Subject: Robot arms for the technical colleges

Dear colleagues,

We buy equipment for the country's public technical colleges. They are setting up training cells in which a robot loads small machine tools and assembles parts. We need a six-axis robot arm for them, 800 a year.

It stands on a table, on four M12 bolts in a 160 mm square, and reaches 901 mm from its base axis to the wrist centre. It carries 8 kg, with the load's centre up to 100 mm in front of the tool face. Stations stand all round, so the base turns at least 200° either way. The first three axes reach at least 250°/s and the last three 400°/s. It must return to a taught point within 0.05 mm (ISO 9283). Rolled to any angle, the forearm must reach 350 mm into a machine through a hatch 180 mm square.

The base with its connectors may take 240 mm by 400 mm of table, and its cables leave at the rear. Our lifting carts take 60 kg.

The grippers fit four M5 screws on a 31.5 mm circle, a 12 mm centre recess and a 5 mm pin on the same circle, midway between two screws. At the forearm they need two 6 mm air lines, 15 signal lines, a network line and a force sensor line. The 200 V drive cabinet is bought separately. Its power cable is 17 mm thick and its signal cable 11 mm.

The cells run two shifts a day, indoors, among dry chips, so we ask for IP40 (IEC 60529). If the supply fails, no axis may sink.

As this is a public tender, we accept on measured results only. College technicians will look after the arms, so parts that need regular replacement must come out without separating the main links.

Kind regards,
Equipment purchasing, technical colleges

# The design

**What 8 kg asks of each joint**

The worst static case is the arm stretched out level. The load's centre is then 400 + 401 + 80 + 100 = 981 mm from the shoulder axis J2, and makes 8 × 9.81 × 0.98 = 77 N m. The arm's own weight adds about as much: with estimated masses of 10 kg (upper arm), 4.5 kg (elbow), 4.3 kg (forearm) and 1.8 kg (wrist), 9.81 × (10 × 0.22 + 4.5 × 0.40 + 4.3 × 0.68 + 1.8 × 0.82) = 82 N m. So J2 holds 159 N m. The elbow axis J3 holds about 65 N m by the same sum. The bend axis J5 carries 8 × 9.81 × 0.18 = 14 N m, as does the roll axis J4 when the wrist is bent square. Two shifts a day mean that these must lie within rated torque, not peak torque.

**Where the 901 mm comes from**

J2 stands 100 mm in front of the base axis and 472 mm up. Upper arm and forearm are 400 mm each, and the forearm's axis runs 30 mm above J3, so the reach is 100 + 400 + √(400² + 30²) = 901 mm. With J2 straight above J1, the links would have to make up the 100 mm, and the load's moment at J2 would rise to 8 × 9.81 × 1.08 = 85 N m. Links of 500 and 301 mm give the same reach, but with the same elbow range they leave a dead zone of about 300 mm radius round J2, instead of 230.

**Motors beside their axes**

Each joint has a servo motor, a toothed belt and a strain wave gear, which has almost no backlash. A motor in line with the J2 gear would be simpler. But the gear ends 74.5 mm from the middle and the 750 W motor is 134 mm long, so the shoulder would stand out 208 mm on that side. With a belt, the motor lies between the cheeks, 148 mm from the axis, and the cover ends at 120 mm.

Rated torque is motor torque × ratio × 0.75:
- J1: 3.18 × 120 × 0.75 = 286 N m.
- J2: 2.39 × 120 × 0.75 = 215 N m, against 159.
- J3: 1.27 × 100 × 0.75 = 95 N m, against 65.
- J4: 0.318 × 78 × 0.75 = 18.6 N m, against about 15 with the wrist's own weight.
- J5: 0.318 × 80 × 0.75 = 19 N m, against about 15.
- J6: 0.318 × 50 × 0.75 = 11.9 N m. A load on its axis asks nothing of it at rest.

At 6,000 rpm these ratios give J2 300°/s, J3 360°/s, J5 450°/s and J6 720°/s. J1 needs 5,880 rpm for 294°/s, and J4 5,850 rpm for 450°/s.

**A wrist without a motor in it**

A J6 motor in the wrist would have to stand in front of the J5 gear, whose radius is 45 mm. With 92 mm of motor and 30 mm of gear and flange, the tool face moves out to 167 mm, and J5 would carry 8 × 9.81 × 0.267 = 21 N m, more than its rating. So both wrist motors lie across the forearm, one above the other, with a belt down each cheek. J6 turns the corner through ground mitre gears. Their backlash of 0.05 mm at 10 mm radius is divided by 50 in the gear after them: 0.006° at the tool. The price is that J5 also turns the J6 input, which the controller must make up for.

**One harness, inside**

A harness outside would have to follow 400° of roll at J4. Where it winds over the covers, which sweep a radius of 80 mm, a 15 mm bundle needs 95, and the hatch leaves 90. The harness therefore runs inside. J1 and J4 have hollow gears, with bushes of 36 and 16 mm bore for bundles of 19 and 15 mm. The gears of J2 and J3 are filled by their input shafts. There the harness crosses on the other side, through hollow trunnions, each in a ball bearing in a removable side arm. Clamps on both sides of J1 to J4 keep twist off the plugs. Acetal bushes keep the bundle off the metal.

**Cast links, moulded covers**

The links are hollow and carry bearing seats. Milled from solid, each base would start as a block of 316 × 201 × 250 mm, or 43 kg of aluminium. Pressure die casting can't draw such closed hollows from steel dies. At 800 a year I choose sand castings in A356 with cores: walls of 6 mm (7 in the base), draft outside, and 2 mm of stock on most milled faces. Strength is no issue in the waist's neck, a tube of 109 mm outside and 98 inside: the peaks of J1 and J2 together make at most √(675² + 395²) × 1,000 / 44,000 = 18 MPa, against about 60 MPa for sand-cast A356-T6 in fatigue.

Each bolted seam between castings has one round dowel and one diamond pin, so scatter in hole distance can't jam it. Covers are moulded in PC-ABS V0, 2.5 mm thick. Motor plates and lids are laser cut. Shafts are turned from 42CrMo4.

**The base**

The 1 kW J1 motor stands in a box behind the column, shaft up, and passes its heat through an aluminium block to the rear plate. That plate also carries the glands, air inlets and sockets. The J1 brake is a separate unit above the pulley.

**Bought parts**

Motors with encoders, gears, belts, pulleys, mitre gears, bearings, brakes and connectors are bought. Two lithium cells under the shoulder's centre cover keep the encoders' turn counts.

**Assembly and service**

The arm is built from the base up. At J2 and J3 the gear goes into the moving link first, then the link into its fork, and the side arm closes it. Pulleys have one flange each, so an endless belt slides on sideways. The belts of J2, J3, J5 and J6 lie under one cover each. Those of J1 and J4 encircle the harness, which must be unplugged and drawn back first. At J4 its clamp is screwed to the fork's rear face, inside the spacer. Were the spacer closed, the fork would have to come off too. So it has an opening of 50 × 34 mm on the clamp's side, behind the fork's screws, under a lid with four M3 screws. A 3 mm key with a 20 mm leg turns the clamp's screw through it: the key's arm passes the wall 24 mm from the screw's axis, where a turn of 60° takes 2 × (24 × tan 30° + 2) = 32 mm. The arm passes 3 mm from the opening's front end, where the rounded corners leave just 32 of the 34 mm, so this turn is to be tested, and the opening made higher if casting scatter jams the key. The harness is then drawn back with the fork in place.

The opening costs little stiffness. It cuts the spacer's second moment of area from 4.5 to 3.6 million mm⁴ over 50 mm. With about 45 N m there, the load, 435 mm further out, sinks by 45,000 × 50 / 72,000 × (1/3.6 − 1/4.5) / 10⁶ × 435 = 0.0008 mm more. In twist, the walls above and below it bear 15 / 0.111 = 135 N each and shift by 135 × 50 / (27,000 × 400) = 0.0006 mm, or 0.002 mm at the load.
 The J1 brake must also come off before its belt, and the arm off the table, as the harness's clamp in the base is screwed on from below.

**Check against the brief**

- Reach: met, 901 mm.
- Payload: met at rest on every axis. Acceleration with 8 kg at full stretch is to be tested.
- Base turn: met, 240° either way, of 200°.
- Speeds: met by ratio. The slowest are J1 at 294°/s, of 250, and J4 and J5 at 450°/s, of 400. The motors' torque at such speed is to be tested.
- Repeatability: to be tested. One encoder step at J1 moves the tool face by 0.0004 mm, so friction and hysteresis in gears and belts will decide.
- Hatch: met without the user's own plugs: 80 mm radius over covers and fittings, of 90, and 400 − 98 + 80 = 382 mm from elbow to tool face, of 350. The plugs must stay within 90 mm too, which isn't shown yet.
- Table space: met, about 201 × 362 mm, of 240 × 400.
- Mass: met by the model, 52 kg of 60.
- Bolts, tool face, cabinet cables and forearm lines: met, with M12 holes in a 160 mm square, M5 and pin holes on 31.5 mm round a 12 mm recess, M25 glands, two 6 mm tubes and sockets of 15, 8 and 6 ways.
- IP40: to be tested with the 1 mm wire.
- Supply failure: every axis has a spring-applied brake. J2's must hold 159 / 120 = 1.3 N m at the motor. To be tested, with the drop before the brakes close.
- Two shifts: static loads lie within rated torque. Motor heat is to be tested, and the life of gears, belts and harness worked out.
- Replacement without separating links: met for the cells and the belts of J2, J3, J5 and J6. J1's belt is to be tested. So are J4's belt and the harness: the key reaches the J4 clamp with the fork in place, but has barely room to turn, and the harness's loop must also be laid again through the spacer's opening.
- Measured results: none yet. Each "met" here rests on sizes and sums, and must be confirmed on the first arms.

Weak spots, all open until mended or tested:
- The J1 drive peaks at 675 N m, and with the upper arm upright up to that much twists the seam under its head. Six M6 screws on a 36 mm radius hold about 6 × 10 kN × 0.15 × 0.036 m = 0.32 kN m by friction. The two pins, 92 mm apart, must take the rest: (675 − 324) / 0.092 = 3.8 kN each. On the diamond pin's lands that is 3,800 / (1 × 5) = 760 MPa, which crushes A356. Before release the seam needs more or larger screws, to clamp with 675 / (0.15 × 0.036) = 125 kN instead of 60. How the side arms share such loads with the gears' bearings is to be tested.
- J1 and J4 have no hard stops, so the harness relies on the controller's limits. The stops of J2 and J3 catch a slow arm, not one at full speed. An overrunning arm can strike someone or tear 200 V lines, so before release all four need stops that hold it at full speed with 8 kg, trailing ones at J1 and J4, as both turn through more than 360°. The energy they must take, their room and the range they cost have to be worked out; J1 must keep 200° either way, and J4 180°. The model still lacks these full-speed stops.
- At J2's forward end the forearm must be folded up to clear the base. The controller must bar other poses there.
- The bundle has only 1 mm of play in the J4 bush, so it needs a twist test for chafing.
- Small voids are likely in the thick places of base, waist, head and elbow. First castings need to be cut up or X-rayed.

design.py (build123d, millimetres) builds the pieces and their assembly, and ends with product, the parts list, where each made piece names the folder of its shop programs. Its other words: bodies: what moves as one, the first standing still; joins: how the copies of a body hold; joints: a tree, each at 0 in the pose drawn; after: joints that move first; couples: gears, screws, belts and cables; cables: drawn only; order: each copy with the way it comes from, and how far; show: about six seconds of the product at work; stands: false if it is held, hung or bolted down; mounted: what a wall, door or bench holds; yearly: how many are made in a year; spec: the ratings, loads, sizes and flows of such a product; drives: what moves each axis; tools: tool points with their payload; unit: two parts of one bought reducer or screw; tolerances: datums, sizes and fits that matter, by piece. Part 1 of 5:

FILE: design.py
"""Six-axis long-reach robot arm: 901 mm reach, 8 kg payload, table mounted, cables to the rear."""
import functools
import math
from collections import namedtuple

from build123d import *


def polar(r, degrees, centre=(0, 0)):
    return centre[0] + r * math.cos(math.radians(degrees)), centre[1] + r * math.sin(math.radians(degrees))


def circle_of(count, diameter, start=0, centre=(0, 0)):
    return [polar(diameter / 2, start + 360 * k / count, centre) for k in range(count)]


def sign(v):
    return 1 if v > 0 else -1


def grid(xs, ys):
    return [(x, y) for x in xs for y in ys]


# ---------------------------------------------------------------- axes
SHOULDER_OFFSET, J2_HEIGHT, UPPER_ARM, ELBOW_OFFSET, FOREARM, FLANGE_OUT = 100, 472, 400, 30, 400, 80
J2 = Vector(-SHOULDER_OFFSET, 0, J2_HEIGHT)
J3 = J2 + Vector(0, 0, UPPER_ARM)
WRIST = J3 + Vector(-FOREARM, 0, ELBOW_OFFSET)

# ---------------------------------------------------------------- foundry and mould shop
DRAFT = 0.02  # 1.15 degrees, outside
POCKET_DRAFT = 0.04  # 2.3 degrees, in pockets
STOCK = 2  # on faces that are machined
WALL = 6  # links
BASE_WALL = 7
RIM_WALL = 5  # round the belt pockets
COVER_WALL = 2.5

# ---------------------------------------------------------------- base
FOOT, FOOT_THICK, FOOT_CORNER, FOOT_SEAT, FOOT_BOLTS = 200, 23, 15, 18, 160
COLUMN_R, COLUMN_FOOT_R, COLUMN_KNEE, BASE_TOP = 92, 88, 172, 250
BOX_HALF, BOX_REAR, BOX_BOTTOM, BOX_TOP, BOX_STEP, BOX_STEP_TOP = 90, 215, 8, 236, 116, 245
SCOOP_Y, SCOOP_X, SCOOP_Z, SCOOP_BLEND = 62, (83, 120), (86, 127), 16  # room for the rear floor bolts
PAD_AT, PAD_HOLES, PAD_WIDE, PAD_FACE = (10, 150), 80, 25, 94
EARTH_HIGH, EARTH_RIB = 9, (7, 3)  # the earth screws on the foot's rear corners; the rib that carries their seats, and runs across under the box: half high, proud
PORT_AT, PORT_SIDE = (-6, 185), 33  # inspection port at the J1 belt

# ---------------------------------------------------------------- shoulder
SKIRT_BOTTOM, SKIRT_TOP, SHOULDER_HALF = 252.5, 324, 70
J2_LEAN, J2_LOBES, J2_LOBE_R, J2_WAIST = 34.7, 150, 73.5, 60
J2_CHEEK, J2_FLOOR, J2_RIM, J2_OUTSIDE = 72, 84, 102, 120  # from the middle: inner face, pocket floor, rim, cover
BAY_BOTTOM, BAY_REAR = 278, 93
FIXTURE_HOLES, FIXTURE_PAD = grid([63], (290, 302)), (7, SHOULDER_HALF + 0.5)  # for the user, on both sides of the bay; their pad's radius and face
HATCH_TOP, HATCH_SLOPE = (0, 421), 50  # the slanted seat of the centre cover

# ---------------------------------------------------------------- upper arm
ARM_HALF, ARM_FRONT, ARM_REAR, BARREL_R = 70, -41, 80, 75
SEAM_TILT, SEAM_HEIGHT, WAIST_LONG = 10, 80, 100
J3_LEAN, J3_LOBES, J3_LOBE_R, J3_WAIST = 8, 157, (59, 60.5), 55
J3_CHEEK, J3_FLOOR, J3_RIM, J3_OUTSIDE = ARM_HALF, 82, 91, 108
ROOF_R, ROOF_SLOPE, ROOF_SCOOP = 47, 62, (184, 8)
REAR_SCOOP = (100, 8)  # in the head's rear slope: radius, deep

# ---------------------------------------------------------------- elbow and forearm
OCTAGON = (61, 58.5, 33, 31)  # half width, half height, half of the top flat, half of the side flat
ELBOW_FRONT, ELBOW_R, ELBOW_BOSS, ELBOW_COVER_R = -98, 68, 68.5, 99
ELBOW_BACK, ELBOW_BACK_TILT = 58.5, 13  # the seat of the elbow cover: its x at J3's height, its lean
SPACER_REAR, FORK_ROOT = 300.5, 211  # from the wrist centre
SPACER_LAND = (13, 0.6)  # the band round the spacer's front end: wide, proud
FORK_HIGH, FORK_R, FORK_STEP, FORK_THROAT = 53.5, 47, (100, 116), 83
J5_CHEEK, J5_FLOOR, J5_RIM, J5_OUTSIDE = 35, 40, 43, 55.5
PANEL_X, PANEL_Y, PANEL_FLAT = (110, 209), (73, 62), 33  # the raised panel of the forearm covers
WRIST_R, WRIST_HALF, WRIST_BLOCK, DRUM_R, DRUM_END = 47, 33.5, (40, 15, 47), 33.5, 78
WRIST_PAD_HALF, WRIST_PAD_HOLES = 10, grid((-4, 4), (-39, 39))  # the pads over and under the drum, for a camera or a cable tie

# ---------------------------------------------------------------- drives; their sizes are those of catalogue units
Gear = namedtuple("Gear", "size ratio outside ring spline_d spline long cup ring_holes spline_holes m cord bore grams")
GEARS = {  # hat-type strain wave units with a cross roller bearing: the ring is on the flexspline's side
    1: Gear(40, 80, 170, 38, 135, 14, 56, 101, circle_of(12, 158, 15), circle_of(16, 122, 180)[1:], 6, 2, 46, 5400),
    2: Gear(32, 80, 142, 24, 110, 14, 42, 81, circle_of(12, 132, 15), circle_of(16, 100, 11.25), 5, 2, 20, 2950),
    3: Gear(25, 80, 110, 21, 85, 10, 34, 62, circle_of(12, 102, 15), circle_of(16, 77, 11.25), 4, 1.5, 14, 1310),
    4: Gear(20, 50, 90, 19, 70, 8, 29, 50, circle_of(12, 84, 15), circle_of(16, 62, 11.25), 3, 1, 21, 890),
    5: Gear(20, 80, 90, 12, 70, 6, 19, 50, circle_of(8, 84, 22.5), circle_of(12, 62, 15), 3, 0, 6, 520)}  # of the flat series
SPLINE_AT = {1: -199, 2: J2_CHEEK + 2.5, 3: J3_CHEEK + 3, 4: 101.5, 5: J5_CHEEK}  # each circular spline's face, along its joint
FLEX_AT = {j: SPLINE_AT[j] - g.long for j, g in GEARS.items()}
J5_PILOT = (55, 2)  # the recess in J5's circular spline: across, deep
J6_RATIO, J6_CASE, J6_AT, J6_RING_END, J6_FACE, J6_RECESS = 50, 62, 50, 72.5, 74.5, (40, 4)  # flat cup-type unit, size 17; the recess is in its output face
J6_HOLES = [polar(28, a) for a in (45, 90, 135, 225, 270, 315)]  # none toward the recess of the J5 gear

Motor = namedtuple("Motor", "watts side flange stator brake encoder pilot holes m shaft shaft_long grams")
MOTORS = {1: Motor(1000, 80, 7, 96, 0, 26, 70, circle_of(4, 90, 45), 5, 19, 50, 2800),
          2: Motor(750, 80, 7, 78, 32, 24, 70, circle_of(4, 90, 45), 5, 19, 32, 3100),
          3: Motor(400, 60, 6, 66, 30, 22, 50, circle_of(4, 70, 45), 4, 14, 22, 1600),
          4: Motor(100, 40, 5, 48, 28, 16, 30, circle_of(2, 46, 45), 3, 8, 12, 620)}
MOTORS[5] = MOTORS[6] = MOTORS[4]

Belt = namedtuple("Belt", "long wide pitch small large at")  # teeth on the motor and on the gear; at: where the pulleys begin, along the joint
BELTS = {1: Belt(580, 20, 5, 44, 66, -181), 2: Belt(485, 14, 5, 30, 45, 98.5), 3: Belt(480, 10, 5, 28, 35, 90.5),
         4: Belt(243, 6, 3, 34, 52, 28.4), 5: Belt(330, 6, 3, 30, 30, 43.4), 6: Belt(339, 6, 3, 30, 30, 43.4)}
Tooth = namedtuple("Tooth", "cord groove deep tip flange high")  # HTD pulleys: cord over the tips; radius and depth of the groove; radius of the tips; flange thick, high
TOOTH = {5: Tooth(0.57, 1.6, 2.2, 0.48, 1.5, 2.5), 3: Tooth(0.38, 0.95, 1.25, 0.3, 1, 1.75)}
BEARINGS = {"684": (4, 9, 4), "688": (8, 16, 5), "6900": (10, 22, 6), "6001": (12, 28, 8), "6002": (15, 32, 9), "6003": (17, 35, 10),
            "6806": (30, 42, 7), "6808": (40, 52, 7), "6810": (50, 65, 7), "6812": (60, 78, 10), "6816": (80, 100, 10)}  # sealed, with C3 clearance for their press fits
TIGHT, LIGHT, SLIP, FLAT = 0.01, 0.008, 0.03, 0.5  # on a journal or in a seat; on a journal under 10; off a pilot; depth of a shaft's flat
WARM_FIT, TIGHTEST = 0.0005, 0.03  # of a steel ring's diameter, but no more than N7 gives: pressed so tight, it still holds when its aluminium seat is 40 to 50 K warmer
BOND_LINE = 0.025  # play of a ring that slides into a blind seat, and is held there by retaining compound
# The wave springs bear on the outer ring of each input shaft's sliding bearing, and clear its inner ring. They give 470, 310, 170 and 100 N, at 1070, 860, 1010 and 880 MPa;
# the wave generators' thrust at peak torque is 340, 250, 140 and 90 N.
WaveSpring = namedtuple("WaveSpring", "bore outside strip waves turns free fitted")
WAVE_SPRINGS = {1: WaveSpring(69, 77.6, 0.7, 6, 1, 2, 1), 2: WaveSpring(25, 31.6, 0.4, 3, 5, 3.25, 2.5), 3: WaveSpring(17, 21.6, 0.25, 3, 6, 2.65, 2), 4: WaveSpring(35, 41.6, 0.6, 3, 1, 2, 1)}
BEVEL_MODULE, BEVEL_TEETH, BEVEL_FACE, BEVEL_BACK, SHIM = 1, 20, 5, 20, 0.5  # J6's mitre gears; the back is their mounting distance
BEVEL_SEAT = BEVEL_BACK + SHIM  # where their bearings begin, from the wrist centre
TOOL_BOLTS, TOOL_RECESS, TOOL_DOWEL = 31.5, 12, 5


# ================================================================ sketches and solids
def corners(*points):
    """The circles (x, y, r) that round the corners (x, y, r) of a counter-clockwise polygon; r is negative in a hollow."""
    circles = []
    for before, (x, y, r), after in zip((points[-1], *points), points, (*points[1:], points[0])):
        u, v = (Vector(p[0] - x, p[1] - y).normalized() for p in (before, after))
        centre = Vector(x, y) + (u + v) * (r / u.cross(v).length)
        circles.append((centre.X, centre.Y, math.copysign(r, v.cross(u).Z)))
    return circles


def oblong(x0, x1, y0, y1, r):
    return corners((x0, y0, r), (x1, y0, r), (x1, y1, r), (x0, y1, r))


def lobes(span, r0, r1, waist, hollow):
    """Two round lobes, span apart along x, and the waist between them."""
    return [(0, 0, r0), (span / 2, -waist - hollow, -hollow), (span, 0, r1), (span / 2, waist + hollow, -hollow)]


def outline_arcs(circles, grow=0.0, least=0.6):
    """The arcs (start, middle, end, centre, radius) of a band laid counter-clockwise round circles (x, y, r), grown by so much all round."""
    normals = [math.degrees(math.atan2(b[1] - a[1], b[0] - a[0]) - math.acos((a[2] - b[2]) / math.dist(a[:2], b[:2])))
               for a, b in zip(circles, (*circles[1:], circles[0]))]
    arcs = []
    for (x, y, r), enter, leave in zip(circles, (normals[-1], *normals), normals):
        sweep = (leave - enter) % 360 if r > 0 else -((enter - leave) % 360)
        size = math.copysign(max((r + grow) * math.copysign(1, r), least), r)
        centre = polar((r + grow - size) / math.cos(math.radians(sweep / 2)), enter + sweep / 2, (x, y)) if abs(size - r - grow) > 1e-9 else (x, y)
        arcs.append((*[polar(size, enter + sweep * f, centre) for f in (0, 0.5, 1)], centre, size or r))
    return arcs


def outline(circles, grow=0.0, least=0.6):
    """The face inside that band."""
    if len(circles) == 1:
        (x, y, r), = circles
        return Face(Wire.make_circle(r + grow, Plane((x, y, 0))))
    arcs, edges = outline_arcs(circles, grow, least), []
    for arc, following in zip(arcs, (*arcs[1:], arcs[0])):
        edges += [Edge.make_three_point_arc(*arc[:3]), Edge.make_line(arc[2], following[0])]
    return Face(Wire(edges))


def prism(circles, plane, *levels, edge=0):
    """An outline carried through levels (height, growth) over a plane; edge rounds the last level's rim."""
    solid = Solid.make_loft([plane.offset(z) * outline(circles, grow).outer_wire() for z, grow in levels], ruled=True)
    return solid.fillet(edge, solid.faces().sort_by(Axis(plane.origin, plane.z_dir * (levels[-1][0] - levels[0][0])))[-1].edges()) if edge else solid


def straight(circles, plane, z0, z1, grow=0.0):
    return Solid.extrude(plane.offset(z0) * outline(circles, grow), plane.z_dir * (z1 - z0))


def drafted(circles, plane, z0, z1, grow=0.0, draft=DRAFT, edge=0):
    """Widest at z0, and narrowing toward z1."""
    return prism(circles, plane, (z0, grow), (z1, grow - draft * abs(z1 - z0)), edge=edge)


def parted(circles, half, grow=0.0, edge=0, plane=Plane.XZ):
    """Widest at the parting plane, with draft to both sides; the outline holds half way out."""
    lean = DRAFT * half / 2
    solid = prism(circles, plane, (-half, grow - lean), (0, grow + lean), (half, grow - lean))
    ends = solid.faces().sort_by(Axis(plane.origin, plane.z_dir))
    return solid.fillet(edge, ends[0].edges() + ends[-1].edges()) if edge else solid


def turned(points, plane=Plane.XY):
    """A section (r, z) revolved about the plane's z."""
    section = Face(Wire.make_polygon([plane.from_local_coords((r, 0, z)) for r, z in points]))
    return Solid.revolve(section, 360, Axis(plane.origin, plane.z_dir))


def spun(circles, plane=Plane.XY):
    """A rounded section (r, z, corner) revolved about the plane's z; what lies past the axis is left out."""
    section = outline(circles) & Face.make_rect(2000, 2000, Plane((1000, 0, 0)))
    return Solid.revolve(plane * (Plane.XZ * section.faces()[0]), 360, Axis(plane.origin, plane.z_dir))


def rod(d, plane, z0, z1, at=(0, 0)):
    return Solid.make_cylinder(d / 2, abs(z1 - z0), Plane(plane.from_local_coords((*at, min(z0, z1))), plane.x_dir, plane.z_dir))


def brick(x0, x1, y0, y1, z0, z1, plane=Plane.XY):
    return Solid.make_box(abs(x1 - x0), abs(y1 - y0), abs(z1 - z0), Plane(plane.from_local_coords((min(x0, x1), min(y0, y1), min(z0, z1))), plane.x_dir, plane.z_dir))


def squircle(plane, a, b, fullness):
    """A closed curve between an ellipse (fullness 2) and a rectangle, 2 a by 2 b."""
    bend = lambda v: math.copysign(abs(v) ** (2 / fullness), v)
    return Wire([Edge.make_spline([plane.from_local_coords((a * bend(u), b * bend(v))) for u, v in circle_of(24, 2, 7.5)], periodic=True, parameters=list(range(25)))])


def facing(side, lean=90, origin=(0, 0, 0)):
    """The middle plane seen from -y (side -1, the belts) or +y (side 1, the cables); its x leans so far from plumb toward the rear."""
    return Plane(origin, (math.sin(math.radians(lean)), 0, -math.cos(math.radians(lean))), (0, side, 0))


def tilted(x, z, degrees):
    """A plane through (x, 0, z) whose normal leans so far from upright toward the rear."""
    return Plane((x, 0, z), (math.cos(math.radians(degrees)), 0, -math.sin(math.radians(degrees))), (math.sin(math.radians(degrees)), 0, math.cos(math.radians(degrees))))


def shifted(plane, x=0, y=0, z=0, turn=0):
    """A plane moved along its own axes, and turned about its normal."""
    return Plane(plane.location * Pos(x, y, z) * Rot(0, 0, turn))


def flipped(plane):
    return Plane(plane.origin, plane.x_dir, -plane.z_dir)


def seen_on(plane, source, points):
    """Points of the source plane, in the coordinates of another."""
    return [tuple(plane.to_local_coords(source.from_local_coords(p)))[:2] for p in points]


REARWARD = Plane((0, 0, 0), (0, 1, 0), (1, 0, 0))  # x across the arm, y up, z to the rear
FORWARD = Plane((0, 0, 0), (0, -1, 0), (-1, 0, 0))
DOWNWARD = flipped(Plane.XY)


# ================================================================ machined features
# Each lies on a plane whose z points out of the metal. A piece is cut by its list of them, and its programs are written from the same list.
Cut = namedtuple("Cut", "kind name plane at d depth more pitch", defaults=(None,))
PITCH = {2.5: 0.45, 3: 0.5, 4: 0.7, 5: 0.8, 6: 1.0, 8: 1.25, 10: 1.5, 12: 1.75}
CLEARANCE = {2.5: 2.9, 3: 3.4, 4: 4.5, 5: 5.5, 6: 6.6, 8: 9, 12: 13.5}
LEAD_IN, BORING_HEAD = 0.5, 100
POINT = 0.5 / math.tan(math.radians(70))  # a 140 degree drill's point, for each mm of diameter


def face(name, plane, within=None, high=8, cutter=20):
    """The plane is milled flat: all over, or within an outline."""
    return Cut("face", name, plane, within, cutter, high, None)


def bore(name, plane, d, depth, at=(0, 0), fit=True):
    """A round seat with a flat floor. A fit is H7, and has a lead-in."""
    return Cut("bore", name, plane, [at], d, depth, fit)


def line_bore(name, plane, d, depth):
    """A seat in a far wall, already roughed, that is finished in one pass with the seat in the near wall."""
    return Cut("line bore", name, plane, [(0, 0)], d, depth, False)


def undercut(name, plane, d, depth, wide):
    """A groove in a bore, which begins so deep."""
    return Cut("undercut", name, plane, [(0, 0)], d, depth, wide)


def lead_in(name, plane, d):
    return Cut("lead-in", name, plane, [(0, 0)], d, LEAD_IN, None)


def journal(name, plane, d, high, outer):
    """A round journal that stands on the plane, cleared out to a larger circle."""
    return Cut("journal", name, plane, [(0, 0)], d, high, outer)


def drilled(name, plane, at, d, depth):
    return Cut("drill", name, plane, at, d, depth, None)


def reamed(name, plane, at, d, depth):
    return Cut("ream", name, plane, at, d, depth, None)


def tapped(name, plane, at, m, depth, through=False, fine=None):
    pitch = fine or PITCH[m]
    return Cut("tap", name, plane, at, m, depth + (2 * pitch + 0.2) * through, depth, pitch)


def spotted(name, plane, at, d, high):
    """Flat seats for screw heads, on the plane."""
    return Cut("spot", name, plane, at, d, high, None)


def pilot(cut):
    """Diameter and full depth of the drill that goes before a tap or a reamer."""
    if cut.kind == "tap":
        return round((cut.d - cut.pitch) * 20) / 20, cut.depth + 1.5 * cut.pitch + 0.3
    return (cut.d - 0.2, cut.depth + 0.7) if cut.kind == "ream" else (cut.d, cut.depth)


def removed(cut):
    """The solids that a feature takes away."""
    r, depth = cut.d / 2, cut.depth
    if cut.kind == "face":
        return [straight(cut.at, cut.plane, 0, depth) if cut.at else brick(-700, 700, -700, 700, 0, depth, cut.plane)]
    if cut.kind == "journal":
        section = [(r, 0), (cut.more / 2, 0), (cut.more / 2, depth + 4), (r - LEAD_IN, depth + 4), (r - LEAD_IN, depth), (r, depth - LEAD_IN)]
    elif cut.kind == "lead-in":
        section = [(0, -2 * depth), (r - depth, -2 * depth), (r + depth, 0), (0, 0)]
    elif cut.kind in ("bore", "line bore"):
        section = [(0, -depth), (r, -depth), *([(r, -LEAD_IN), (r + LEAD_IN, 0)] if cut.more else [(r, 0)]), (0, 0)]
    elif cut.kind == "undercut":
        section = [(0, -depth - cut.more), (r, -depth - cut.more), (r, -depth), (0, -depth)]
    elif cut.kind == "spot":
        section = [(0, 0), (r, 0), (r, depth), (0, depth)]
    else:
        d, deep = pilot(cut)
        section = [(0, -deep - POINT * d), (d / 2, -deep), *([(d / 2, -depth), (r, -depth)] if d < cut.d else []), (r, 0.5), (0, 0.5)]
    tool = turned(section)
    return [tool.moved(cut.plane.location * Pos(x, y)) for x, y in cut.at]


def machine(cuts):
    """Cuts the part being built: faces and seats one by one, then each group of holes."""
    for cut in cuts:
        add(removed(cut), mode=Mode.SUBTRACT, clean=False)


def threads_of(cuts, male=False):
    return [{"male": male, "d": c.d, "pitch": c.pitch, "from": [round(v, 3) for v in c.plane.from_local_coords((x, y, 0))], "to": [round(v, 3) for v in c.plane.from_local_coords((x, y, -c.more))]}
            for c in cuts if c.kind == "tap" for x, y in c.at]


# ================================================================ the outer form of each link and cover
def centres(j):
    """How far a belt sets its two pulleys apart."""
    belt = BELTS[j]
    free = belt.long - belt.pitch * (belt.small + belt.large) / 2
    return (free + math.sqrt(free ** 2 - 2 * (belt.pitch * (belt.large - belt.small) / math.pi) ** 2)) / 4


J2_OUTLINE = lobes(J2_LOBES, J2_LOBE_R, J2_LOBE_R, J2_WAIST, 75)
J3_OUTLINE = [*lobes(J3_LOBES, *J3_LOBE_R, J3_WAIST, 400)[:3], (116, -86, 150), (32, 158, -100)]  # its rear edge is the fuller one
HATCH = tilted(*HATCH_TOP, HATCH_SLOPE)
SEAM_X = (ARM_FRONT + ARM_REAR) / 2
ROOT_SEAM = tilted(SEAM_X, SEAM_HEIGHT, SEAM_TILT)  # about J2
HEAD_SEAM = tilted(SEAM_X, SEAM_HEIGHT + WAIST_LONG - UPPER_ARM, SEAM_TILT)  # about J3
WAIST_HIGH, WAIST_SHEAR = polar(WAIST_LONG, SEAM_TILT)
ELBOW_SEAT = tilted(ELBOW_BACK, 0, 90 - ELBOW_BACK_TILT)
J4_LINE = Plane((0, 0, ELBOW_OFFSET), FORWARD.x_dir, FORWARD.z_dir)  # about J3


def octagon(r=14):
    wide, high, top, side = OCTAGON
    return corners(*[(x, y, r) for x, y in ((wide, -side), (wide, side), (top, high), (-top, high), (-wide, side), (-wide, -side), (-top, -high), (top, -high))])


def octagon_bar(plane, z0, z1, grow=0.0):
    """The forearm's section, its top and bottom crowned for draft."""
    crown = parted(oblong(-400, 400, -OCTAGON[1] + 0.3, OCTAGON[1] - 0.3, 5), OCTAGON[0] + 2, grow - 0.4, plane=Plane(plane.origin, (1, 0, 0), (0, -1, 0)))
    return straight(octagon(), plane, z0, z1, grow) & crown


def base_box(grow=0.0):
    """The rear box, drawn in at both sides to leave the rear floor bolts free."""
    side = corners((0, BOX_BOTTOM, 4), (BOX_REAR + STOCK, BOX_BOTTOM, 4), (BOX_REAR + STOCK, BOX_TOP + STOCK, 4), (BOX_STEP, BOX_TOP + STOCK, 2), (BOX_STEP, BOX_STEP_TOP, 4), (0, BOX_STEP_TOP, 4))
    far, rim, (x0, x1), (z0, z1) = BOX_HALF + 30, BOX_HALF - 0.2, SCOOP_X, SCOOP_Z
    with BuildPart() as box:
        add(parted(side, BOX_HALF + grow, grow, edge=2.5 * (grow == 0)))
        for s in (-1, 1):
            plan = [(-20, SCOOP_Y, 4), (x0, SCOOP_Y, 14), (x1, rim, SCOOP_BLEND), (x1 + 30, rim + 3, 4), (x1 + 30, far, 4), (-20, far, 4)]
            end = [(SCOOP_Y - 1, -20, 4), (far, -20, 4), (far, z1 + 30, 4), (rim + 3, z1 + 30, 4), (rim, z1, SCOOP_BLEND), (SCOOP_Y - 1, z0 - 1, 14)]
            plan, end = ([(x, s * y, r) for x, y, r in plan][::s], [(s * y, z, r) for y, z, r in end][::s])
            add(straight(corners(*plan), Plane.XY, -10, 200, -grow) & straight(corners(*end), REARWARD, -30, 200, -grow), mode=Mode.SUBTRACT)
    return box.part


@functools.cache
def base_skin():
    half, (rib_half, rib_proud) = FOOT / 2, EARTH_RIB
    plan = straight(oblong(-half - 3, half + 3, -half, half, FOOT_CORNER + 3), Plane.XY, -9, 40)
    with BuildPart() as skin:
        add(spun(corners((-9, 5, 1), (COLUMN_FOOT_R + 5, 5, 1), (COLUMN_FOOT_R + 5, FOOT_THICK - 2, 0.5), (COLUMN_FOOT_R, FOOT_THICK + 3, 8), (COLUMN_R, COLUMN_KNEE, 200), (COLUMN_R, BASE_TOP + 9, 1), (-9, BASE_TOP + 9, 1))))
        add(brick(-half, half, -half, half, 0, BASE_TOP + STOCK), mode=Mode.INTERSECT)
        add(plan & parted(oblong(-half, half, -STOCK - 0.5, FOOT_THICK - 1, 4), half + 1))
        add(plan & parted(oblong(half - 12, half + rib_proud, EARTH_HIGH - rib_half, EARTH_HIGH + rib_half, 2), half + 1))
        add(parted(oblong(-half - STOCK, -half + 10, -STOCK, FOOT_SEAT + 1, 2), 49))  # front reference face
        add(drafted(oblong(-49, 81, -FOOT_SEAT - 1, 1, 2), facing(1), half - 4, half + STOCK))  # side reference face, long enough to lie on
        add(base_box())
        for s in (-1, 1):
            pad = [(PAD_AT[0] - PAD_HOLES / 2, -s * PAD_AT[1], PAD_WIDE / 2), (PAD_AT[0] + PAD_HOLES / 2, -s * PAD_AT[1], PAD_WIDE / 2)]
            add(drafted(pad, facing(s), PAD_FACE + STOCK, 72, draft=-0.12))
        x, z, h = *PORT_AT, PORT_SIDE / 2
        add(drafted(oblong(x - h, x + h, -z - h, -z + h, 3), facing(1), PAD_FACE + 1, 80, 1, draft=-0.15))
    return skin.part


SHOULDER_SIDE = [(-88, 290, 58), (52, 290, 3), (52, BAY_BOTTOM, 4), (BAY_REAR + 1, BAY_BOTTOM, 4), (BAY_REAR + 1, 356, 6), (50, 402, 90), (5, 429, 12), (-72, 391, 25), (-88, 352, 6)]
SHOULDER_PLAN = [(-120, -SHOULDER_HALF, 3), (76, -SHOULDER_HALF, 12), (BAY_REAR, -26, 30), (BAY_REAR, 26, 30), (76, SHOULDER_HALF, 12), (-120, SHOULDER_HALF, 3)]


def shoulder_body(grow=0.0):
    """Motor housing and battery bay between the cheeks, with the centre cover on."""
    plan = [(x + 1.2 * (x == BAY_REAR), y, r) for x, y, r in SHOULDER_PLAN]
    return parted(corners(*SHOULDER_SIDE), J2_CHEEK + 4, grow - 1) & straight(corners(*plan), Plane.XY, 200, 500, grow)


def front_scoop(grow=0.0):
    """The hollow over the motor housing's front ledge."""
    return rod(2 * (150 + grow), tilted(-84, 346, 22), -grow, 90, (-145.5, 0))


def over_hatch():
    """What lies above the centre cover's seat and its stock."""
    return prism(oblong(-60, 300, STOCK + 0.8, 90, 1), Plane(HATCH.origin, HATCH.x_dir, (0, -1, 0)), (-80, 1.6), (0, 0), (80, 1.6))


def cheek(shape, plane, inner, rim):
    """A link's cheek or side arm, from its inner face out to the rim that carries the cover."""
    return drafted(shape, plane, inner, rim + STOCK, DRAFT * (rim - inner))


def handed(circles, side):
    """An outline of the belt side, as it is seen from that side."""
    return circles if side < 0 else [(x, -y, r) for x, y, r in circles[::-1]]


PAD_SIZE, J2_FORWARD_STOP = (23, 17, 6), -160.5  # the upper arm's front face meets the pad on the shoulder's lug at this angle
FRONT_PAD = Plane(Pos(J2) * Rot(0, J2_FORWARD_STOP, 0) * Plane((ARM_FRONT + 0.5 - PAD_SIZE[2], -61, 88), (0, 0, 1), (1, 0, 0)).location)


@functools.cache
def shoulder_skin():
    belt_side, cable_side = facing(-1, J2_LEAN, J2), facing(1, J2_LEAN, J2)
    with BuildPart() as skin:
        add(spun(corners((-9, 240, 1), (COLUMN_R, 240, 1), (COLUMN_R, SKIRT_TOP, 5), (60, SKIRT_TOP + 14, 5), (-9, SKIRT_TOP + 18, 1))))
        add(parted(corners((-106, 240, 2), (-80, 240, 2), (-80, 314, 2), (-106, 268, 5)), 30) & straight(corners((-112, -11, 3), (-70, -40, 3), (-70, 40, 3), (-112, 11, 3)), Plane.XY, 200, 400))  # nose
        add(parted(oblong(-200, 200, SKIRT_BOTTOM - STOCK, 500, 5), 100), mode=Mode.INTERSECT)
        add(shoulder_body() - over_hatch())
        add(front_scoop(), mode=Mode.SUBTRACT)
        add((drafted([(J2_LOBES, 0, J2_LOBE_R - 3)], cable_side, 55, J2_CHEEK + STOCK) & parted(corners(*SHOULDER_SIDE), 80, -2.5)) - over_hatch())  # seat of the side arm
        add((drafted(J2_OUTLINE, belt_side, 55, J2_CHEEK + 1, 1.3) & parted(corners(*SHOULDER_SIDE), 80, -2.5)) - over_hatch() - front_scoop(0.5))
        add(drafted([(J2_LOBES, 0, J2_LOBE_R + 2)], cable_side, J2_CHEEK + STOCK, 110, draft=-POCKET_DRAFT), mode=Mode.SUBTRACT)
        add(cheek(J2_OUTLINE, belt_side, J2_CHEEK, J2_RIM))
        add(drafted(oblong(-12.5, 12.5, -9.5, 13, 3), FRONT_PAD, 0, -11, draft=-0.25))  # lug of the forward stop
        for s in (-1, 1):
            add(drafted([(x, -s * z, FIXTURE_PAD[0]) for x, z in FIXTURE_HOLES], facing(s), FIXTURE_PAD[1] + 1.5, SHOULDER_HALF - 4, draft=-0.1))
    return skin.part


def seam_end(plane, x, lift):
    """Where the upright face at x meets a seam plane that is lifted along its normal."""
    return x, plane.origin.Z - (x - plane.origin.X) * math.tan(math.radians(SEAM_TILT)) + lift / math.cos(math.radians(SEAM_TILT))


ROOT_SIDE = [(0, 0, BARREL_R), *corners((ARM_REAR - 5, 0, 1), (*seam_end(ROOT_SEAM, ARM_REAR, STOCK), 2), (*seam_end(ROOT_SEAM, ARM_FRONT, STOCK), 2), (ARM_FRONT - 1, 66, 30), (-66, 36, 1))[1:4]]


@functools.cache
def root_skin():
    with BuildPart() as skin:
        add(parted(ROOT_SIDE, ARM_HALF, edge=1))
        add(drafted([(0, 0, 43.5)], facing(1), ARM_HALF - 5, J2_CHEEK + 11 + STOCK))  # trunnion
        add(drafted([(66, 58, 8.5)], facing(-1), ARM_HALF - 5, ARM_HALF + 1.2, draft=0.1))  # boss for a range stop
    return skin.part


WAIST_ROWS = [(-6, 100, 88, 6), (4, 92, 80, 6), (14, 77, 71, 5.4), (24, 64, 62, 3.4), (34, 56.5, 56.5, 2.5), (44, 54.5, 55, 2.3), (54, 56.5, 56.5, 2.5), (64, 63, 61, 3.1), (74, 74, 67, 4.6), (84, 89, 76, 6), (94, 100, 86, 6), (104, 104, 92, 6)]  # height, half length, half width, fullness


def waist_level(height):
    return Plane((-WAIST_SHEAR * height / WAIST_HIGH, 0, height))


@functools.cache
def waist_skin():
    half = (ARM_REAR - ARM_FRONT) / 2 / math.cos(math.radians(SEAM_TILT))
    low, high = waist_level(-STOCK).origin, waist_level(WAIST_HIGH + STOCK).origin
    with BuildPart() as skin:
        add(Solid.make_loft([squircle(waist_level(h), a, b, n) for h, a, b, n in WAIST_ROWS]))
        add(parted(corners((low.X - half, low.Z, 2.5), (low.X + half, low.Z, 2.5), (high.X + half, high.Z, 2.5), (high.X - half, high.Z, 2.5)), ARM_HALF, edge=1.5), mode=Mode.INTERSECT)
    return skin.part


J3_MOTOR = polar(centres(3), J3_LEAN - 90)
HEAD_SIDE = [*corners((ARM_FRONT, -150, 1), (*seam_end(HEAD_SEAM, ARM_FRONT, -STOCK), 2), (*seam_end(HEAD_SEAM, ARM_REAR, -STOCK), 2), (ARM_REAR + 1, -139, 16), (40, -117, 1))[1:4],
             (*J3_MOTOR, ROOF_R), (ARM_FRONT + 8, -181, 8)]
ROOF, REAR_ROOF = tilted(*J3_MOTOR, -ROOF_SLOPE), tilted(*J3_MOTOR, 90 - ROOF_SLOPE)


def roof_scoop(grow=0.0):
    """The hollow in the head's front slope, for the forearm when it is folded down."""
    r, deep = ROOF_SCOOP
    return rod(2 * (r + grow), Plane(ROOF.from_local_coords((0, 0, ROOF_R - deep + r)), (0, 1, 0), ROOF.x_dir), -80, 60)


def rear_scoop(grow=0.0):
    """The hollow in the head's rear slope, in which the forearm turns when it is folded right back."""
    r, deep = REAR_SCOOP
    return rod(2 * (r + grow), Plane(REAR_ROOF.from_local_coords((0, 0, ROOF_R - deep + r)), (0, 1, 0), REAR_ROOF.x_dir), -50, 80)


@functools.cache
def head_skin():
    with BuildPart() as skin:
        add(parted(HEAD_SIDE, ARM_HALF, edge=1))
        add(roof_scoop(), mode=Mode.SUBTRACT)
        add(rear_scoop(), mode=Mode.SUBTRACT)
        add(drafted([(J3_LOBES, 0, J3_LOBE_R[1] - 2)], facing(1, J3_LEAN), 60, ARM_HALF + STOCK) & parted(HEAD_SIDE, 80, -1.5))  # seat of the side arm
        add((drafted(J3_OUTLINE, facing(-1, J3_LEAN), 60, ARM_HALF + 1, 1) & parted(HEAD_SIDE, 80, -1)) - roof_scoop(0.5))
        add(cheek(J3_OUTLINE, facing(-1, J3_LEAN), J3_CHEEK + 0.5, J3_RIM))
    return skin.part


ELBOW_SIDE = [(-82, -42, -13), (0, 0, ELBOW_R), (96, -61, 4), (96, 40, 4), (-88, 40, 4), (-88, -23, 4)]  # the underside runs out flush with the cover's rim


def elbow_body(grow=0.0):
    with BuildPart() as body:
        add(octagon_bar(J4_LINE, -110, 110, grow))
        add(parted(ELBOW_SIDE, OCTAGON[0] + grow - 0.4, grow, edge=3 * (grow == 0)))
    return body.part


def elbow_ends(grow=0.0):
    """The slice of the elbow between its front face and the cover's seat."""
    top, bottom = (ELBOW_SEAT.from_local_coords((u, 0, STOCK)) for u in (-120, 100))
    return parted(corners((ELBOW_FRONT - STOCK, -100, 2), (bottom.X, bottom.Z, 2), (top.X, top.Z, 2), (ELBOW_FRONT - STOCK, 120, 2)), 75, grow)


@functools.cache
def elbow_skin():
    with BuildPart() as skin:
        add(elbow_body())
        for s in (-1, 1):
            add(turned([(0, 40), (59.5, 40), (58.5, ELBOW_BOSS), (0, ELBOW_BOSS)], facing(s)))
        add(elbow_ends(), mode=Mode.INTERSECT)
        add(drafted([(0, 0, 28)], facing(1), 60, J3_CHEEK + 8 + STOCK))  # trunnion
    return skin.part


@functools.cache
def spacer_skin():
    with BuildPart() as skin:
        add(octagon_bar(REARWARD, FORK_ROOT - 9, SPACER_REAR + 9))
        add(octagon_bar(REARWARD, FORK_ROOT - 9, FORK_ROOT + SPACER_LAND[0], SPACER_LAND[1]))
        add(parted(oblong(FORK_ROOT - STOCK, SPACER_REAR + STOCK, -90, 90, 2), 70), mode=Mode.INTERSECT)
        add(prism([(245, OCTAGON[1] + 85, 90)], Plane.XZ, (-60, 1.2), (0, 0), (60, 1.2)), mode=Mode.SUBTRACT)  # the dip behind the socket's hood
    return skin.part


FORK_SIDE = [(0, 0, FORK_R), *corners((0, -FORK_R, 1), (FORK_STEP[0], -FORK_R, 15), (FORK_STEP[1], -FORK_HIGH, 15), (FORK_ROOT + 9, -FORK_HIGH, 1), (FORK_ROOT + 9, FORK_HIGH, 1), (FORK_STEP[1], FORK_HIGH, 15), (FORK_STEP[0], FORK_R, 15), (0, FORK_R, 1))[1:7]]
AIR_AT = grid([146], (-30, 30))  # the user plug, 39.2 wide, passes between the elbows; each is set 4.5 inward, for its tube to clear the cheek


HOOD = tilted(173, FORK_HIGH - 3, -73)  # the face of the user socket
FORK_EAR, EAR_STOCK, EAR_GAP = (201, 29, 57), 1.5, 0.4  # the ears that bolt it on, milled all round: front face, half height, half width; the gap to the covers' rear walls


@functools.cache
def fork_skin():
    side, gap, root, throat = J5_RIM + STOCK, J5_CHEEK - STOCK, FORK_ROOT + STOCK, FORK_THROAT - STOCK
    plan = corners((-60, -side, 2), (root, -side, 2), (root, side, 2), (-60, side, 2), (-60, gap, 2), (throat, gap, 9), (throat, -gap, 9), (-60, -gap, 2))
    front, high, wide = FORK_EAR
    with BuildPart() as skin:
        add(straight(FORK_SIDE, Plane.XZ, -side - 2, side + 2))
        add(prism(oblong(-38, 38, -FORK_HIGH, FORK_HIGH, 6), REARWARD, (194, -0.5), (FORK_ROOT - 3, 4.4), (root + 5, 4.4)) & parted(oblong(150, 250, -36, 36, 2), 70, plane=Plane.XY))
        add(parted(plan, 60, plane=Plane.XY), mode=Mode.INTERSECT)
        add(parted(oblong(front - STOCK, root - 0.5, -wide - EAR_STOCK, wide + EAR_STOCK, 3), high + EAR_STOCK, plane=Plane.XY))
        add(plug_hood())
    return skin.part


def plug_hood():
    """The hood on the forearm that carries the user socket."""
    front, rear = Plane(HOOD.offset(1).origin, (0, 1, 0), -HOOD.z_dir), Plane((FORK_ROOT - 2, 0, FORK_HIGH - 3), (0, 1, 0), (1, 0, 0.1))
    return Solid.make_loft([squircle(front, 29, 22, 2.4), squircle(rear, 26, 9, 2.4)], ruled=True) & brick(100, 250, -50, 50, FORK_HIGH - 1, 100)


@functools.cache
def wrist_skin():
    front, half, high = WRIST_BLOCK
    with BuildPart() as skin:
        add(prism([(0, 0, WRIST_R)], Plane.XZ, (-WRIST_HALF - STOCK, -0.2), (0, 0.5), (WRIST_HALF + STOCK, -0.2)))
        add(parted(oblong(-front, -11, -high - 1, 0, 2), half, edge=1))
        add(parted(oblong(-front, -3, 0, high - 1, 2), WRIST_PAD_HALF, edge=1))
        add(rod(2 * DRUM_R, FORWARD, 20, 100) & parted(oblong(-DRUM_END - STOCK, 0, -60, 60, 2), 40))
    return skin.part


def side_cover_skin(shape, deep, edge, grow=0.0):
    return prism(shape, Plane.XY, (grow / 4, grow), (deep + grow, grow - 0.05 * deep), edge=edge + grow)


def forearm_cover_skin(grow=0.0):
    """Seen from outside, with the notch for the socket toward +y; z runs out from the fork's rim."""
    low, (x0, rear), (y0, y1), foot = J5_OUTSIDE - J5_RIM, PANEL_X, (y - J5_RIM for y in PANEL_Y), grow / 4
    ear_half, ear_top = FORK_EAR[1] + EAR_GAP, FORK_EAR[2] + EAR_GAP - J5_RIM
    shape = [(0, 0, FORK_R), *corners((0, -FORK_R, 1), (FORK_STEP[0], -FORK_R, 15), (FORK_STEP[1], -FORK_HIGH, 15), (rear + 9, -FORK_HIGH, 1), (rear + 9, FORK_HIGH, 1), (FORK_STEP[1], FORK_HIGH, 15), (FORK_STEP[0], FORK_R, 15), (0, FORK_R, 1))[1:7]]
    ridge = lambda x, top: Plane((x, 0, 0), (0, 1, 0), (1, 0, 0)) * outline(corners((-FORK_HIGH - 3, -9, 1), (FORK_HIGH + 3, -9, 1), (FORK_HIGH + 3, 5, 3), (PANEL_FLAT, top, 6), (-PANEL_FLAT, top, 6), (-FORK_HIGH - 3, 5, 3)), grow).outer_wire()
    ramp = [(35, low - 2.5), (52, low + 0.2), (70, low + 3), (88, low + 8.5), (x0 + 1, y0 - 0.6), (x0 + 5, y0 - 0.7)]
    slope = lambda x, top: Plane((x, 0, 0), (0, 1, 0), (1, 0, 0)) * outline(corners((-FORK_HIGH - 2, -8, 1), (12, -8, 1), (3, top, 4), (-PANEL_FLAT - (y0 - top) * 0.6, top, 5), (-FORK_HIGH - 2, 4, 3)), grow).outer_wire()
    with BuildPart() as skin:
        add(Solid.make_loft([ridge(x0 - grow, y0), ridge(rear + 6, y1 - 0.7)], ruled=True) & drafted(oblong(x0, 300, -80, 80, 2), Plane.XY, -10, 40, grow - 0.1))
        add(Solid.make_loft([slope(x, top) for x, top in ramp[:-1]]))
        if grow < 0:  # inside, the ramp runs on into the panel
            add(Solid.make_loft([slope(x, top) for x, top in ramp[-2:]]))
        add(drafted(shape, Plane.XY, foot, 45, grow - 0.3, 0.03), mode=Mode.INTERSECT)
        add(drafted([shape[0], shape[1], (x0 + 8, -FORK_R - 1, 4.5), (x0 + 8, FORK_R + 1, 4.5), shape[-1]], Plane.XY, foot, low + grow, grow, 0.05, edge=4 + grow))
        add(drafted(oblong(-90, rear + grow, -80, 80, 2), Plane.XY, -1, 45), mode=Mode.INTERSECT)
        if grow < 0:  # the rear wall stands on the fork's rim, and is notched closely round its ear
            add(drafted(oblong(rear - 8, rear + 3, -ear_half, ear_half, 1), Plane.XY, ear_top, foot, draft=-0.01))
    return skin.part


def elbow_cover_skin(grow=0.0):
    """About J3: a slice of a drum with rounded edges."""
    half = OCTAGON[0]
    drum = spun(corners((-9, -half - 1.5, 1), (ELBOW_COVER_R, -half + 3, 22), (ELBOW_COVER_R, half - 3, 22), (-9, half + 1.5, 1)) if not grow else
                [(x, y, r + grow) for x, y, r in corners((-19, -half - 2, 4), (ELBOW_COVER_R, -half + 3, 22), (ELBOW_COVER_R, half - 3, 22), (-19, half + 2, 4))], facing(-1))
    top = straight(corners((-70, -130, 5), (70, -130, 5), (70, OCTAGON[3] - 8.8, 14), *[(s * OCTAGON[2], OCTAGON[1], 14) for s in (1, -1)], (-70, OCTAGON[3] - 8.8, 14)), J4_LINE, -120, 0, grow)
    return drum & top & brick(-150, 150, -90, 90, grow / 4, 90, ELBOW_SEAT)


def centre_cover_skin(grow=0.0):
    return shoulder_body(grow) & drafted(oblong(-60, 200, -SHOULDER_HALF + 0.2, SHOULDER_HALF - 0.2, 5), HATCH, grow / 4, 60, grow, 0.03)


# ================================================================ the links: sand castings
# Each joint has a plane whose z runs along the axis toward its belt, and whose x points at its motor.
BELT_SIDE, CABLE_SIDE = facing(-1), facing(1)
J2_BELT, J2_CABLE = facing(-1, J2_LEAN, J2), facing(1, J2_LEAN, J2)
J3_BELT, J3_CABLE = facing(-1, J3_LEAN), facing(1, J3_LEAN)  # about J3
J4_ASIDE, WRIST_MOTORS = 8, 21  # the J4 motor off the middle; the J5 and J6 motors over and under the forearm's axis
J4_BELT = shifted(J4_LINE, turn=-90 - math.degrees(math.asin(J4_ASIDE / centres(4))))
WRIST_RISE = {j: math.degrees(math.asin(WRIST_MOTORS / centres(j))) for j in (5, 6)}
WRIST_MOTOR_X = {j: polar(centres(j), WRIST_RISE[j])[0] for j in (5, 6)}
MOTOR_FACE = {1: -148, 2: J2_FLOOR, 3: J3_FLOOR, 4: 23, 5: J5_FLOOR, 6: J5_FLOOR}
MOTOR_PLANE = {1: Plane((centres(1), 0, -MOTOR_FACE[1])), 2: shifted(J2_BELT, centres(2), 0, J2_FLOOR), 3: shifted(J3_BELT, centres(3), 0, J3_FLOOR), 4: shifted(J4_BELT, centres(4), 0, MOTOR_FACE[4]),
               5: shifted(BELT_SIDE, WRIST_MOTOR_X[5], WRIST_MOTORS, J5_FLOOR), 6: shifted(CABLE_SIDE, WRIST_MOTOR_X[6], WRIST_MOTORS, J5_FLOOR)}
J3_MOTOR_TURN = ROOF_SLOPE - J3_LEAN  # a flat of the motor lies along the roof
PLATE_THICK = {1: 6, 2: 5, 3: 4, 4: 5, 5: 3, 6: 3}  # J4's is of aluminium, and so has the longer threads
PLATE_SCREWS = {1: [(-6, 54), (30, 54), (-6, -54)], 2: [(-22, -51), (53, 0), (-22, 51)], 3: [polar(40, J3_MOTOR_TURN + a) for a in (0, 90, 180, 270)], 4: [(0, -27), (0, 27)], 5: [(-31, -5), (31, -11), (31, 11)]}
PLATE_SCREWS[6] = PLATE_SCREWS[5]

J2_COVER_SCREWS = grid((0, J2_LOBES), (-66.5, 66.5))
J3_COVER_SCREWS = [(3, -51.5), (-3, 51.5), (146, -53), (146, 55.5)]
FORK_COVER_SCREWS = [(-41.5, 0), *grid((0, 82), (-41.5, 41.5)), *grid([202], (-44, 44))]
COVER_SCREW_DEEP = 8.6
BOARD_SIZE, BOARD_HOLES = (36, 44), grid((-14, 14), (-18, 18))


def seat_of(bearing, sliding=False):
    """Of a shaft's two bearings one may have to slide in its seat, so that heat and tolerances don't jam them."""
    outside = BEARINGS[bearing][1]
    return min(outside + SLIP / 2, BORING_HEAD) if sliding else outside - min(max(TIGHT, round(WARM_FIT * outside, 2)), TIGHTEST)


def cored(outer, *cores):
    with BuildPart() as casting:
        add(outer)
        for sand, _ in cores:
            add(sand, mode=Mode.SUBTRACT)
    return casting.part


def belt_pocket(shape, plane, floor, rim, screws, bosses=()):
    """The room under a side cover, less the posts of the cover's screws and other bosses (x, y, r, top)."""
    with BuildPart() as pocket:
        add(drafted(shape, plane, rim + STOCK + 1, floor, -RIM_WALL + 0.3, POCKET_DRAFT, edge=2))
        for x, y, r, top in [*[(x, y, 5.8, rim + STOCK + 2) for x, y in screws], *bosses]:
            add(drafted([(x, y, r)], plane, top, floor - 1, draft=-POCKET_DRAFT), mode=Mode.SUBTRACT)
    return pocket.part


def window(circles, plane, z0, z1):
    """A core that forms an opening, with its print; it narrows away from z0."""
    return drafted(circles, plane, z0, z1, draft=DRAFT * 1.2)


def upright_print(r, z0, z1, plane=Plane.XY):
    """A round core that lies in the parting; its ends are crowned for draft."""
    return rod(2 * r, plane, z0 - 5, z1 + 5) & parted(oblong(-r - 5, r + 5, z0, z1, 1), r + 2, plane=Plane(plane.origin, plane.z_dir.cross(Vector(0, -1, 0)), (0, -1, 0)))


def filler(shape, plane, inner, back, grow=9):
    """The print that fills out the pattern beside a cheek, which would lock it in the sand."""
    return prism(shape, plane, (-back, grow - DRAFT * back), (0, grow), (inner, grow - DRAFT * inner))


# ---------------------------------------------------------------- seats for the harness's clamps and for its earth terminals, each with an M4 screw at the origin
# A clamp's bundle runs along x, beside the screw toward -y. A terminal's barrel points along x.
HARNESS_D, CLIP_REACH, CLIP_WALL, CLIP_FOOT = {1: 19, 2: 17, 3: 16, 4: 15}, 18, 2, 1.6  # the bundle at each joint
POST_R, POST_STOCK = 5.5, 1.5
Liner = namedtuple("Liner", "bore outside flange thick long barb slit")  # slit bushes that keep it off the metal; the barb snaps into a groove in the sleeve or trunnion
LINERS = {1: Liner(36, 40, 46, 2, 14, 0.5, 3), 2: Liner(60, 65, 73, 2, 22, 0.5, 3), 3: Liner(38, 42, 48, 2, 25, 0.5, 3), 4: Liner(16, 18, 24, 1, 7, 0.35, 2.5)}
BARB_LONG, LINER_PLAY, SLIT_SKEW = 3, 0.1, 20  # the slit runs askew, so that no core can lie in it


def barb_room(j):
    """The groove for a liner's barb: its diameter, and how deep in the bore it begins and ends."""
    liner = LINERS[j]
    return liner.outside + 2 * liner.barb + 0.1, liner.long - BARB_LONG - 0.2, liner.long + 0.2


def liner_seat(j, plane):
    d, near, _ = barb_room(j)
    return [bore("liner seat", plane, LINERS[j].outside, LINERS[j].long), undercut("groove for the liner's barb", plane, d, near, BARB_LONG + 1)]


def screw_seat(name, plane):
    return [spotted(f"{name} seat", plane, [(0, 0)], 14, 2 * POST_STOCK), tapped(f"{name} screw", plane, [(0, 0)], 4, 8.5)]


def cast_post(plane, high):
    return turned([(0, -high), (POST_R + 1.5, -high), (POST_R, POST_STOCK), (0, POST_STOCK)], plane)


# ---------------------------------------------------------------- base
DECK, DECK_UNDER, GEAR_WELL = 203, 189, 174
REAR, BEHIND = REARWARD.offset(BOX_REAR), oblong(BOX_REAR, BOX_REAR + 21, -105, 105, 10)
REAR_SCREWS = [*grid((-81, 81), (20, 84, 148, 208)), (-30, 230), (30, 230), (0, 15.5)]
SERVICE_SCREWS = grid((125, 209), (-77, 0, 77))
BOTTOM_RECESS, BOTTOM_SCREWS, FLOOR_BOLTS = (174, 4.5), circle_of(4, 160, 45), grid(*[(-FOOT_BOLTS / 2, FOOT_BOLTS / 2)] * 2)
PAD_POINTS = [(PAD_AT[0] + s * PAD_HOLES / 2, PAD_AT[1]) for s in (-1, 1)]
PORT = shifted(CABLE_SIDE, PORT_AT[0], -PORT_AT[1], PAD_FACE - 1)
PORT_SCREWS = grid((-11.5, 11.5), (-11.5, 11.5))
EARTH = [Plane((*polar(FOOT_CORNER + 1.5, s * 25, (FOOT / 2 - FOOT_CORNER, s * (FOOT / 2 - FOOT_CORNER - 3))), EARTH_HIGH), (0, 0, 1), (*polar(1, s * 25), 0)) for s in (-1, 1)]  # on the foot's rear corners
REFERENCE = FOOT / 2 + 0.9  # the two faces that square the foot
EARTH_SEAT = shifted(REARWARD, -61, 135, 190.5)  # on a motor ledge, for the supply's earth lead
BASE_BOSS, BOSS_THICK = DOWNWARD.offset(-132), 7.5
BASE_CLIP, BASE_EARTH = (shifted(BASE_BOSS, -62, y, 0, 90) for y in (-7, 7))


@functools.cache
def base_cores():
    inside = COLUMN_R - BASE_WALL
    prints = [upright_print(73, -30, 30), upright_print(GEAR_WELL / 2, DECK, BASE_TOP + 30),
              parted(oblong(190, BOX_REAR + 32, 22, 223, 6), 73, edge=5), parted(oblong(131, 201, 200, BOX_TOP + 30, 5), 69, edge=4)]
    with BuildPart() as core:
        add(base_box(-BASE_WALL) & brick(30, BOX_REAR - 10, -99, 99, 0, BOX_STEP_TOP))
        add(brick(BOX_STEP - BASE_WALL - 3, BOX_REAR, -99, 99, BOX_TOP - 10, BOX_STEP_TOP), mode=Mode.SUBTRACT)  # the roof is thick only under the service cover's screws
        add([rod(2 * COLUMN_R, Plane.XY, DECK_UNDER - STOCK, BASE_TOP), rod(104, Plane.XY, COLUMN_KNEE - 10, DECK)], mode=Mode.SUBTRACT)  # the deck, and the floor of the bearing seat under it
        add(spun(corners((-9, 16, 1), (COLUMN_FOOT_R - BASE_WALL, 16, 5), (inside, COLUMN_KNEE, 100), (inside, DECK_UNDER - STOCK - 0.5, 4), (48, DECK_UNDER - STOCK - 0.5, 2), (46, 183, 2), (32, 183, 1), (32, DECK + 5, 1), (-9, DECK + 5, 1))))
        for s in (-1, 1):
            add(straight(oblong(138, 192, *sorted((s * 45, s * 95)), 4), Plane.XY, 130, -MOTOR_FACE[1] + STOCK), mode=Mode.SUBTRACT)  # ledges for the motor plate
            for x, z in PAD_POINTS:
                add(rod(26, facing(s), 71, 95, (x, -s * z)), mode=Mode.SUBTRACT)
        add(straight(oblong(-91, -57, -13, 13, 4), Plane.XY, BASE_BOSS.origin.Z - STOCK, BASE_BOSS.origin.Z + BOSS_THICK), mode=Mode.SUBTRACT)  # boss for the harness, between two of the gear's screws
        add(prints)
    cap = upright_print(COLUMN_R + 12, BASE_TOP - 0.5, BASE_TOP + 26)  # forms the top without draft, to stand on
    return [(core.part, prints), (cap - base_skin() - prints[1], [cap])]


def base_outer():
    return base_skin()


BASE_CUTS = [
    face("mounting face", DOWNWARD), bore("bottom cover recess", DOWNWARD, *BOTTOM_RECESS, fit=False),
    tapped("bottom cover screws", DOWNWARD.offset(-BOTTOM_RECESS[1]), BOTTOM_SCREWS, 4, 16, True),
    drilled("floor bolts", DOWNWARD, FLOOR_BOLTS, CLEARANCE[12], FOOT_THICK + 2),
    *[face("reference face", DOWNWARD.offset(-FOOT_THICK), edge, FOOT_THICK + 1) for edge in (oblong(-REFERENCE - 21, -REFERENCE, -62, 62, 10), oblong(-62, 96, -REFERENCE - 21, -REFERENCE, 10))],
    face("rear face", DOWNWARD.offset(-123), BEHIND, 120),
    spotted("gear screw seats", DOWNWARD.offset(-DECK_UNDER), GEARS[1].spline_holes, 14, 5),
    *[cut for name, plane in (("clip", BASE_CLIP), ("harness earth", BASE_EARTH)) for cut in (spotted(f"{name} seat", plane, [(0, 0)], 18, 3), tapped(f"{name} screw", plane, [(0, 0)], 4, BOSS_THICK, True))],
    face("top", Plane.XY.offset(BASE_TOP)), face("service cover seat", Plane.XY.offset(BOX_TOP), oblong(BOX_STEP + 1, 240, -105, 105, 10)),
    *[face("pad", Plane.XY.offset(PAD_AT[1] - 15), oblong(-56, 76, *sorted((s * PAD_FACE, s * (PAD_FACE + 21))), 10), 70) for s in (-1, 1)],
    face("port seat", Plane.XY.offset(PORT_AT[1] - 19.5), oblong(PORT_AT[0] - 30, PORT_AT[0] + 30, PAD_FACE - 1, PAD_FACE + 20, 10), 40),
    face("rear face", Plane.XY.offset(122.5), BEHIND, 120), face("motor ledges", Plane.XY.offset(-MOTOR_FACE[1]), oblong(134, 197, -67.5, 67.5, 10), 4),
    bore("gear pilot", Plane.XY.offset(DECK + 1), GEARS[1].spline_d, DECK + 1 + SPLINE_AT[1]), bore("bearing seat", Plane.XY.offset(-SPLINE_AT[1]), seat_of("6812"), 12),
    bore("shaft clearance", Plane.XY.offset(-SPLINE_AT[1] - 12), 72, 6, fit=False),
    drilled("gear screws", Plane.XY.offset(-SPLINE_AT[1]), seen_on(Plane.XY, DOWNWARD, GEARS[1].spline_holes), CLEARANCE[6], 13),
    tapped("motor plate screws", Plane.XY.offset(-MOTOR_FACE[1]), seen_on(Plane.XY, MOTOR_PLANE[1], PLATE_SCREWS[1]), 6, 18, True),
    tapped("service cover screws", Plane.XY.offset(BOX_TOP), SERVICE_SCREWS[:3], 4, 10, True), tapped("service cover screws", Plane.XY.offset(BOX_TOP), SERVICE_SCREWS[3:], 4, 9.6),
    spotted("floor bolt seats", Plane.XY.offset(FOOT_SEAT), FLOOR_BOLTS[:2], 25, 9),
    tapped("connector plate screws", REAR, REAR_SCREWS, 4, 10, True), spotted("earth terminal seat", EARTH_SEAT, [(0, 0)], 20, 4), tapped("earth terminal screw", EARTH_SEAT, [(0, 0)], 4, 9),
    *[cut for plane in EARTH for cut in (spotted("earth seat", plane, [(0, 0)], 11, 4), tapped("earth screw", plane, [(0, 0)], 5, 9.2))],
    *[face("rear bolt seat", facing(s).offset(67), oblong(64, 96, *sorted((-s * FOOT_SEAT, -s * 30)), 4), 35, 8) for s in (1, -1)],  # milled from the side, under the box
    *[tapped("pad holes", facing(s).offset(PAD_FACE), [(x, -s * z) for x, z in PAD_POINTS], 12, 14) for s in (-1, 1)],
    drilled("belt port", PORT, [(0, 6)], 12, 12), tapped("port screws", PORT, PORT_SCREWS, 3, 5.3)]


def make_base():
    with BuildPart() as base:
        add(cored(base_outer(), base_cores()[0]))
        machine(BASE_CUTS)
    return base.part


# ---------------------------------------------------------------- shoulder
UNDER = DOWNWARD.offset(-SKIRT_BOTTOM)
SLEEVE_SEAT, SLEEVE_SCREWS, SHOULDER_FLOOR = 273.5, circle_of(4, 51.5, 45), 280
HATCH_SCREWS = [(24, -62), (24, 62), (110, -61), (110, 61)]
BOARD_SEAT = Plane((56, 8, 296))
CELLS_AT, CELL_FLOOR, CELL_POST, CELL_TOP = [(52, -43), (66, -30)], 287, (50, -27), 337.5
SHOULDER_CLIP, SHOULDER_EARTH = shifted(Plane.XY, 26, 25, 289, -90), shifted(Plane.XY, 42, 46, 289, 180)
ARM_SCREWS = {2: [polar(54, a, (J2_LOBES, 0)) for a in (-155, 165, 125, 85, 50, -55)], 3: [polar(39, a, (centres(3), 0)) for a in (148, 98, 58, -42, -82, -132)]}  # on the cable side
ARM_DOWELS = {2: [polar(54, a, (J2_LOBES, 0)) for a in (-175, -80)], 3: [polar(39, a, (centres(3), 0)) for a in (123, -107)]}
ARM_OPENING = {2: [(J2_LOBES, 0, 33), (J2_LOBES + 42, 0, 23)], 3: [(centres(3) - 10, 0, 23), (centres(3) + 25, 3, 21)]}
MOTOR_WINDOW = {2: oblong(-43.5, 43.5, -42, 42, 9), 3: [(*polar(35, J3_MOTOR_TURN + a), 7.5) for a in (45, 135, 225, 315)]}
INPUT_BOSS = {2: (25, 89), 3: (20, 86)}


@functools.cache
def shoulder_outer():
    with BuildPart() as outer:
        add(shoulder_skin())
        add(belt_pocket(J2_OUTLINE, J2_BELT, J2_FLOOR + STOCK, J2_RIM, J2_COVER_SCREWS, [(0, 0, *INPUT_BOSS[2])]), mode=Mode.SUBTRACT)
    return outer.part
